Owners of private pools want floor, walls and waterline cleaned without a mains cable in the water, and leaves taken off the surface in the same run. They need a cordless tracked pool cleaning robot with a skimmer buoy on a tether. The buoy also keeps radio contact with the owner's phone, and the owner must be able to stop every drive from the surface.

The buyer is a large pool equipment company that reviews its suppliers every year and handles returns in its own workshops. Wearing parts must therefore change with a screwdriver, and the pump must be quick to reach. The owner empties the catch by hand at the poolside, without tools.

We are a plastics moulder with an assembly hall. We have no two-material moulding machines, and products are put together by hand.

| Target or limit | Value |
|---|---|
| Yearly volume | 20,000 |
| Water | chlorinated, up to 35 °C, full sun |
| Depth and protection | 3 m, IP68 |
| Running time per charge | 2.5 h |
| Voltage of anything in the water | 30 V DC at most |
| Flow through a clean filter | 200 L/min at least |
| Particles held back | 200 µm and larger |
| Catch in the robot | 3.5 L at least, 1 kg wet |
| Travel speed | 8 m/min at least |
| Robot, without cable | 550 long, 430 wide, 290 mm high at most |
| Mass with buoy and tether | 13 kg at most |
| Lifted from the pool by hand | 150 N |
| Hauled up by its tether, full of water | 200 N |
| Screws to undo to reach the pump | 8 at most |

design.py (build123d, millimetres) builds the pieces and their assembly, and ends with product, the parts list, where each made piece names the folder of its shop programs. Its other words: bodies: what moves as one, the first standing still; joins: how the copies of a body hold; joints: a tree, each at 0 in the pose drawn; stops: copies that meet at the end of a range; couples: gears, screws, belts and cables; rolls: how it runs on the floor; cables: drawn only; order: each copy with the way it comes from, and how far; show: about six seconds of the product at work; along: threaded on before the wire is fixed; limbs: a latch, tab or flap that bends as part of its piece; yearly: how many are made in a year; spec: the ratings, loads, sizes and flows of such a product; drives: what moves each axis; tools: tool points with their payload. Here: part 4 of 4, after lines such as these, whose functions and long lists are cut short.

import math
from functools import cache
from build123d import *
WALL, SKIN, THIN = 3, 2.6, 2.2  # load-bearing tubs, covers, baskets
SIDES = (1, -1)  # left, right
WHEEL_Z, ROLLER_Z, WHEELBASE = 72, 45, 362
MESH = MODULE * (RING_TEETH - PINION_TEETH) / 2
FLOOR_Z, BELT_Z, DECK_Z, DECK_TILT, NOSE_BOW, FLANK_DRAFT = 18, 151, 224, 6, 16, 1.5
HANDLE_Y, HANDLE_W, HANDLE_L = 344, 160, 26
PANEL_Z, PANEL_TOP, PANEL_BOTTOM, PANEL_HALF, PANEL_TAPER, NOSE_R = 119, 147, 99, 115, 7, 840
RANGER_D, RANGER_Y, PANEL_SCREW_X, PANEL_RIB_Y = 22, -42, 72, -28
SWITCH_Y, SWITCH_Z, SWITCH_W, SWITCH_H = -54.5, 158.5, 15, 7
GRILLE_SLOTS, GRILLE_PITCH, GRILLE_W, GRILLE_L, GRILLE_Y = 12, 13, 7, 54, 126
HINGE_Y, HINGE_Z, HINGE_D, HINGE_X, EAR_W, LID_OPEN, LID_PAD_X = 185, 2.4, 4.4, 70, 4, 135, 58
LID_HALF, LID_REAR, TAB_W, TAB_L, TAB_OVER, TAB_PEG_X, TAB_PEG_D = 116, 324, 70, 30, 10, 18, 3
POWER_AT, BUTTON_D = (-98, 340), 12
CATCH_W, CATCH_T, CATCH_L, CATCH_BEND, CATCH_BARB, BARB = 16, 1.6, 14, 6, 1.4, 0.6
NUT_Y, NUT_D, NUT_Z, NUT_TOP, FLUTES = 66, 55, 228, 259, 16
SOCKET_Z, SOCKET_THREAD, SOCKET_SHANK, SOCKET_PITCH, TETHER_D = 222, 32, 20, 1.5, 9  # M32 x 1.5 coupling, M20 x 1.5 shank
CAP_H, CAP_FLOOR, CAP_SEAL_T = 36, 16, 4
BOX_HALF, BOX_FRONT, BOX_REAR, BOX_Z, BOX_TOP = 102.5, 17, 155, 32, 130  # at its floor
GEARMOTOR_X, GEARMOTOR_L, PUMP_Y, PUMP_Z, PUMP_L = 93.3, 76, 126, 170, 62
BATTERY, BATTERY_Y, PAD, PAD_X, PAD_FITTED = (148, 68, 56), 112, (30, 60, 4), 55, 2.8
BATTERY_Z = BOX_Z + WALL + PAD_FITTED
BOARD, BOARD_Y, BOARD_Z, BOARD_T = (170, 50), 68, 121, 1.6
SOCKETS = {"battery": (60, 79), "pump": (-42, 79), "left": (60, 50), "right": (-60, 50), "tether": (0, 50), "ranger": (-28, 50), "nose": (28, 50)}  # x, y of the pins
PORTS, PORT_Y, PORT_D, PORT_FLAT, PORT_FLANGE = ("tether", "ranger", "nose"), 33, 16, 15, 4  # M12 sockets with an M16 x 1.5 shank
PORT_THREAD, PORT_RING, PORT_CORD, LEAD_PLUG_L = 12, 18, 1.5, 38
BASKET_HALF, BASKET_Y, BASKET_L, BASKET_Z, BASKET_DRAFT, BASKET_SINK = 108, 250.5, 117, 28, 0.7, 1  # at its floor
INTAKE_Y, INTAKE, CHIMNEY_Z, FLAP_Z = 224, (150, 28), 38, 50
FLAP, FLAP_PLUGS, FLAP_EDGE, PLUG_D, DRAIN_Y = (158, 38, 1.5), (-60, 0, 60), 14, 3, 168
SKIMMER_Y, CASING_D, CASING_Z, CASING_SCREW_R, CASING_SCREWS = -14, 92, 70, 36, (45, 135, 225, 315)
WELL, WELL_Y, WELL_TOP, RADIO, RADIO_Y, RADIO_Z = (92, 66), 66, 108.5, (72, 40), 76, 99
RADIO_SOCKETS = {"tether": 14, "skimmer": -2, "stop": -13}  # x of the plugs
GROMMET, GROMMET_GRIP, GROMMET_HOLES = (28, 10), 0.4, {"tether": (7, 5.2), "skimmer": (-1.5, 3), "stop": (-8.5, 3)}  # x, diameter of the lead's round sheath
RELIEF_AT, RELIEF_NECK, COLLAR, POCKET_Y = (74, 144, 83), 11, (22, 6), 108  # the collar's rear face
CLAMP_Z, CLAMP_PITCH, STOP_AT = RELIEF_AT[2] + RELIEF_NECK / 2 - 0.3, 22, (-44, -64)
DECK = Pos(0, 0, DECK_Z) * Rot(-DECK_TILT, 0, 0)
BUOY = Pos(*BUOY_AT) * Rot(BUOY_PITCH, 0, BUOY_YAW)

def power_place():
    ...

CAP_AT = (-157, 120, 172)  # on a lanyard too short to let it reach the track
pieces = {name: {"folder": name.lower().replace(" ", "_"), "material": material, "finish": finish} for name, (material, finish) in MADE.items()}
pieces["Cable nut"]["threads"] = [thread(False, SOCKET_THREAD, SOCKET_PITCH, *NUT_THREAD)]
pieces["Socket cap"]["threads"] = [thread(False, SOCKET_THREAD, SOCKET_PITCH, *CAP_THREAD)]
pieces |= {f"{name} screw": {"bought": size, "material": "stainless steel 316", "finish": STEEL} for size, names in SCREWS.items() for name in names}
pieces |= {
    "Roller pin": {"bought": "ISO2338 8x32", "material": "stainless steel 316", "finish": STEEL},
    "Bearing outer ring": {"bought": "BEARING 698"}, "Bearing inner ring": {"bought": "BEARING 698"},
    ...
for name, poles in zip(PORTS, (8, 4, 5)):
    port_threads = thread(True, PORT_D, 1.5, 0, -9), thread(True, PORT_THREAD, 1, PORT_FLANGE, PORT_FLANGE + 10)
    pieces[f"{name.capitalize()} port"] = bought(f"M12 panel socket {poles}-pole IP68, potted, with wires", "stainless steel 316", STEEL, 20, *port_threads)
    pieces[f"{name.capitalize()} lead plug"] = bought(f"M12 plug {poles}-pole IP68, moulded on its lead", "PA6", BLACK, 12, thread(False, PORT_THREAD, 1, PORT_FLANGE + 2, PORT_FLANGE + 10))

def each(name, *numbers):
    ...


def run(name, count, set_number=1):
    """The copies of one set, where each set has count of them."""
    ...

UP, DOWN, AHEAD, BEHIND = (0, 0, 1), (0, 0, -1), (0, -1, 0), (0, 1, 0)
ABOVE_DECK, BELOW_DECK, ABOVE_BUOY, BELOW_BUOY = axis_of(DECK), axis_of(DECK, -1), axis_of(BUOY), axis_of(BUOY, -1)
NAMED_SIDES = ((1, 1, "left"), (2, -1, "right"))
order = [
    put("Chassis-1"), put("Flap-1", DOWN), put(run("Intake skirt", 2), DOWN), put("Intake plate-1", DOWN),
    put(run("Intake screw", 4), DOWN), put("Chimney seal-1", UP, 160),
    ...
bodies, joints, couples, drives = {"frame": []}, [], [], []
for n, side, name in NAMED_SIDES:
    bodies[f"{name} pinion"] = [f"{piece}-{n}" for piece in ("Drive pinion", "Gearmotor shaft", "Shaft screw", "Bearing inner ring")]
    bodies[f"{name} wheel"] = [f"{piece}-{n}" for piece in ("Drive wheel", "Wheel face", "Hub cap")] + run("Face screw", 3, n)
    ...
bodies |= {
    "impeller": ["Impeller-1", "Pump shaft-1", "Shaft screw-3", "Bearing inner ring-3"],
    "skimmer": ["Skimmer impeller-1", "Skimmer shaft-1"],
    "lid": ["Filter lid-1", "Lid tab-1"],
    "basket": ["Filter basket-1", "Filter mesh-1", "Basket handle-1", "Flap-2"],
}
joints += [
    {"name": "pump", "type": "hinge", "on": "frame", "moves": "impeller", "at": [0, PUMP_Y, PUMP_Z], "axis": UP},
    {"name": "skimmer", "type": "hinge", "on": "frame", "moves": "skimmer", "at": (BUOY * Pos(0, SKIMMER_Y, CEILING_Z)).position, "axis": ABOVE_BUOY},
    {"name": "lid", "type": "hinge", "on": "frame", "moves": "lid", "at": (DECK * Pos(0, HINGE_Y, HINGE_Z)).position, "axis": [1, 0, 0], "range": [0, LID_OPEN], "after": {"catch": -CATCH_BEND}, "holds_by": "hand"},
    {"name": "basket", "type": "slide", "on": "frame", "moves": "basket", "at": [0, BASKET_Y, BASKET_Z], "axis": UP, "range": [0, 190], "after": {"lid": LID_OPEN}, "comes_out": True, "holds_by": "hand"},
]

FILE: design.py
drives += [
    # The pump is run at 2200 rpm, where impeller and seals ask 0.17 N m, 39 W; the motor reaches that speed down to 18 V
    {"joint": "pump", "by": ["Pump motor-1", "Pump shaft-1"], "rated": 0.2, "peak": 0.25, "speed": 13200},
    {"joint": "skimmer", "by": ["Skimmer motor-1", "Skimmer shaft-1"], "rated": 0.03, "peak": 0.06, "speed": 6000},
]

joins = [
    ["Cap seal-1", "Socket cap-1", "press"], ["Tail trim-1", "Shell-1", "glue"], ["Ranger-1", "Sensor panel-1", "glue"], ["Water switch-1", "Shell-1", "glue"],
    ["Flap-1", "Chassis-1", "snap"], ["Flap-2", "Filter basket-1", "snap"], ["Filter mesh-1", "Filter basket-1", "weld"], ["Basket handle-1", "Filter basket-1", "weld"],
    ["Lid tab-1", "Filter lid-1", "glue"], ["Hatch wiper-1", "Shell-1", "glue"], ["Chimney seal-1", "Chassis-1", "glue"], ["Pump screen-1", "Skimmer casing-1", "press"],
    *([pad, "Battery-1", "glue"] for pad in run("Battery pad", 4)),
    ["Desiccant-1", "Battery-1", "glue"], ["Leaf mesh-1", "Leaf basket-1", "weld"], ["Leaf basket-1", "Hull-1", "snap"], ["Skimmer impeller-1", "Skimmer shaft-1", "press"],
    *([screw, motor, "glue"] for n, motor in enumerate(("Gearmotor-1", "Gearmotor-2", "Pump motor-1"), 1) for screw in run("Motor screw", 4, n)),
    *([screw, "Skimmer motor-1", "glue"] for screw in run("Skimmer screw", 2)),
    *([f"{part}-{n}", shaft, "glue"] for n, shaft in enumerate(("Gearmotor shaft-1", "Gearmotor shaft-2", "Pump shaft-1"), 1) for part in ("Shaft screw", "Bearing inner ring")),
    *([foot, "Hull-1", "press"] for foot in run("Buoy foot", 4)),
    *([part, f"Seal carrier-{n}", "press"] for n in (1, 2, 3) for part in (f"Bearing outer ring-{n}", *run("Lip seal", 2, n))),
    # Hubs and bushes go in lightly: ribs carry the hubs' torque, and their neighbours shut both in
    *([f"{part}-{n}", f"Roller tube-{n}", "press"] for n in (1, 2, 3, 4) for part in ("Outer hub", "Inner hub")),
]
for n, side, name in NAMED_SIDES:
    joins += [
        *([part, f"{name.capitalize()} lens-1", "glue"] for part in ("Shell-1", f"Light strip-{n}")), [f"Hub cap-{n}", f"Wheel face-{n}", "snap"], [f"Roller pin-{n}", f"Centre bracket-{n}", "press"],
        [f"Foam block-{n}", "Box lid-1", "press"], [f"Buoy foam-{n}", "Hull-1", "press"], [f"Side cover-{n}", f"{name.capitalize()} side plate-1", "snap"],
        [f"{name.capitalize()} buoy trim-1", "Buoy deck-1", "glue"],
        *([bush, f"{name.capitalize()} side plate-1", "press"] for bush in each("Roller bush", n, n + 2, n + 4)),
    ]


def cable(d, finish, *points, frame=Pos()):
    """points: (x, y, z, direction)"""
    return {"d": d, "finish": finish, "through": [["frame", (frame * Pos(x, y, z)).position, (Rot(*frame.orientation) * Pos(*way)).position] for x, y, z, way in points]}


# Supply rails
#   Pack, 21.6 V, 10 A fuse: two leads and its thermistor's to J1. It is charged at 2 A through the tether socket and a blocking diode.
#   Logic rail, 21.6 V, 1 A: from the pack through Q2, which the power button turns on and the controller holds. The controller lets go when the cycle
#     ends, the pack is low or hot, or the buoy is unplugged, so no pin of the tether socket is live while it is open. It feeds the buoy (resettable fuse, 0.75 A).
#   Motor rail, 21.6 V, 8 A: from the pack through relay K1, whose coil lies in series with the buoy's stop button and the controller's switch Q4.
#   5 V, 0.5 A: regulator U2 on the logic rail, for ranger, water switch and light strips. 3.3 V, 0.1 A: regulator U3, for controller, gyroscope, transceiver and encoders.
# Loads and inputs
#   Left and right gearmotor, 1.8 A peak, with their encoders: H-bridges U4 and U5, six-core leads to J2 and J3.
#   Pump motor, 4 A peak: its own driver, set and read by the controller, four-core lead to J4.
#   Ranger: four-core lead, M12 port, J6. Water switch, light strips and power button: one moulded five-core harness, M12 port, J7.
#   Tether socket: six-core lead, M12 port, J5: supply, ground, RS-485 pair, stop line and charging line; the tether runs on to J1 of the radio board.
#   Radio board: stop button, lead to its J3. Skimmer motor, 0.5 A peak: behind the stop button and its switch Q1, lead to its J2.
# Power: pump 50 W, tracks 2 x 10 W, skimmer 5 W, boards and lights 3 W; 90% of the pack's 225 Wh last 2.6 h
LEFT, RIGHT = (1, 0, 0), (-1, 0, 0)
UPRIGHT_Z, LEVEL_Z, LEVEL_Y = BOARD_Z - BOARD_T - 9.8, BOARD_Z - BOARD_T - 5, SOCKETS["battery"][1] + 16  # where the wires leave the upright XH and the level VH plugs
PACK_TOP, PLUG_TOP = BATTERY_Z + BATTERY[2], BOX_TOP + WALL + LEAD_PLUG_L


def from_port(name):
    return SOCKETS[name][0], PORT_Y, PLUG_TOP, UP


def into_well(name):
    x, z = GROMMET_HOLES[name][0], WELL_TOP - GROMMET[1] / 2
    return (x, WELL_Y - WELL[1] / 2 - 2, z, BEHIND), (x, WELL_Y - WELL[1] / 2 + 5, z, BEHIND), (RADIO_SOCKETS[name], RADIO_Y - RADIO[1] / 2 - 1, z, BEHIND)


cables = [
    # In the box. The leads of pack and gearmotors lie in loops, so that they are plugged in with the lid held open
    *(cable(d, finish, (BATTERY[0] / 2, 136 - k, PACK_TOP - 20, LEFT), (88, 136 - k, PACK_TOP - 4, UP), (72, 137 - k, LEVEL_Z - 5, RIGHT), (50 + k, 120, LEVEL_Z - 3, AHEAD),
            (SOCKETS["battery"][0] + k, LEVEL_Y, LEVEL_Z, AHEAD)) for d, finish, k in ((2.6, "red rubber", -4), (2.6, "black rubber", 0), (1.5, "white rubber", 4))),  # 1.5 mm2, and the thermistor's
    cable(3.5, "black rubber", (-19, PUMP_Y, LEVEL_Z, RIGHT), (SOCKETS["pump"][0], 106, LEVEL_Z, AHEAD), (SOCKETS["pump"][0], LEVEL_Y, LEVEL_Z, AHEAD)),
    *(cable(3.5, "black rubber", (side * 21, MESH + 8, WHEEL_Z + 13, (0, 0.6, 1)), (side * 44, 68, 99, (side, 0, 0)), (side * 78, 68, 99, (side, 0, 0)), (side * 90, 58, 98, AHEAD),
            (side * 76, 48, 96.5, (-side, 0, 0)), (*SOCKETS[name], UPRIGHT_Z, UP)) for _, side, name in NAMED_SIDES),
    *(cable(2.5, "black rubber", (SOCKETS[name][0], PORT_Y, BOX_TOP - 10, DOWN), (SOCKETS[name][0], PORT_Y, UPRIGHT_Z, DOWN), (SOCKETS[name][0], 41.5, UPRIGHT_Z - 8.5, BEHIND),
            (*SOCKETS[name], UPRIGHT_Z, UP)) for name in PORTS),
    # In the wet body. The two leads to the shell lie in loops, so that it lifts off by 150
    cable(5.5, "blue rubber", from_port("tether"), (0, 15, 190, AHEAD), (4, -3, 172, DOWN), (26, 4, 152, (1, 0.7, 0)), (50, 34, 152, BEHIND), (36, 64, 158, (-1, 0.3, 0.1)), (18, NUT_Y, 163, (-1, 0, 0.4)), (0, NUT_Y, SOCKET_Z - 26, UP)),
    cable(4, "black rubber", from_port("ranger"), (-28, 18, 186, AHEAD), (-26, 0, 166, DOWN), (-14, -2, 136, (0.4, 0, -1)), (0, RANGER_Y + 19, PANEL_Z, AHEAD)),
    cable(4, "black rubber", from_port("nose"), (28, 18, 186, AHEAD), (44, -6, 176, (1, -0.5, -0.8)), (62, -14, 146, DOWN), (44, -14, 126, RIGHT), (18, -14, 142, (-0.5, 0, 1)), (0, SWITCH_Y + 13, SWITCH_Z, AHEAD)),
    *(cable(1.5, finish, (side * SWITCH_W / 2, SWITCH_Y + 11, SWITCH_Z + z, (side, 0.2, 0)), (side * 34, -42, 162.5 + z, (side, 0.1, 0))) for side in SIDES for finish, z in (("red rubber", 1), ("black rubber", -1))),
    cable(3, "black rubber", (-5, SWITCH_Y + 13, SWITCH_Z, BEHIND), (-30, -26, 160, RIGHT), (-100, -20, 160, (-1, 0.3, 0)), (-127, 14, 160, (-0.2, 1, 0)), (-132, 70, 159, BEHIND), (-132, 180, 158, BEHIND),
          (-132, 290, 157, BEHIND), (-120, 326, 156, (0.8, 1, -0.2)), (*(power_place() * Pos(0, 0, -18)).position, ABOVE_DECK)),
    cable(2, "black rubber", (0, GRILLE_Y - 10, 240, UP), (-40, 118, 244, (-1, 0, -0.1)), (-120, 120, 230, (-1, 0, -0.3)), (*CAP_AT[:2], CAP_AT[2] + CAP_H, DOWN)),  # the cap's lanyard: a cord, not a lead
    # In the buoy. From the collar on, the tether runs in its inner sheath
    cable(GROMMET_HOLES["tether"][1], "blue rubber", (RELIEF_AT[0], RELIEF_AT[1] - COLLAR[1], RELIEF_AT[2], AHEAD), (74, 108, 99, AHEAD), (74, 34, 100, AHEAD), (52, 4, 105, RIGHT), (28, 4, 105, RIGHT),
          *into_well("tether"), frame=BUOY),
    cable(GROMMET_HOLES["skimmer"][1], "black rubber", (-1.5, SKIMMER_Y + 14, 103.5, BEHIND), *into_well("skimmer"), frame=BUOY),
    cable(GROMMET_HOLES["stop"][1], "black rubber", (STOP_AT[0] - BUTTON_D / 2, STOP_AT[1], 106, RIGHT), (-66, -46, 103, BEHIND), (-40, -20, 105, (1, 0.8, 0)), (-19, 6, 105, (0.5, 1, 0)), *into_well("stop"), frame=BUOY),
]

product = {
    "name": "Tracked pool cleaning robot with skimmer buoy",
    "yearly": 20000,
    "pieces": pieces, "bodies": bodies, "joins": joins, "joints": joints, "couples": couples, "drives": drives, "cables": cables, "order": order,
    "limbs": [{"name": "catch", "of": "Filter lid-1", "box": [[-CATCH_W, LID_REAR - 2, -CATCH_L - 5], [CATCH_W, LID_REAR + 5, -0.5]], "at": (DECK * Pos(0, LID_REAR + CATCH_T / 2, -0.5)).position, "axis": [1, 0, 0], "range": [-CATCH_BEND, 0]}],
    "stops": [{"joint": "lid", "at": 0, "between": ["Filter lid-1", "Shell-1"]}, {"joint": "lid", "at": LID_OPEN, "between": ["Filter lid-1", "Hood-1"]},
              {"joint": "basket", "at": 0, "between": ["Filter basket-1", "Chassis-1"]}],
    "rolls": {"along": AHEAD, "wheels": [[f"{name} rear wheel", f"Rear sleeve-{n}"] for n, _, name in NAMED_SIDES], "driven_by": "left rear wheel"},
    "tools": [{"on": "Filter basket-1", "at": [0, BASKET_Y, FLAP_Z], "payload_kg": 1}],
    "show": [
        {"move": {"left wheel": 240, "right wheel": 240, "pump": 2160, "skimmer": 1440}, "seconds": 3, "steady": True},
        {"move": {"catch": -CATCH_BEND}, "seconds": 0.2}, {"move": {"lid": LID_OPEN}, "seconds": 1}, {"move": {"basket": 140}, "seconds": 1},
        {"move": {"basket": 0}, "seconds": 0.7}, {"move": {"lid": 0}, "seconds": 0.7}, {"move": {"catch": 0}, "seconds": 0.2},
    ],
    "spec": {"grams": 11500, "volts": 21.6, "watts": 78, "ip": 68, "run_hours": 2.5,
             "loads": [{"on": "Chassis-1", "newtons": 150, "way": UP, "at": [0, HANDLE_Y + HANDLE_L, BELT_Z - 8]},  # lifted from the pool by its handle
                       {"on": "Tether socket-1", "newtons": 200, "way": UP, "at": [0, NUT_Y, SOCKET_Z]}],  # hauled up, full of water, by its tether
             "flows": [{"of": "water", "bar": 0.05, "in": [0, DRAIN_Y + 12, 140], "out": [GRILLE_PITCH / 2, PUMP_Y, 238], "bore": 6}]},
}
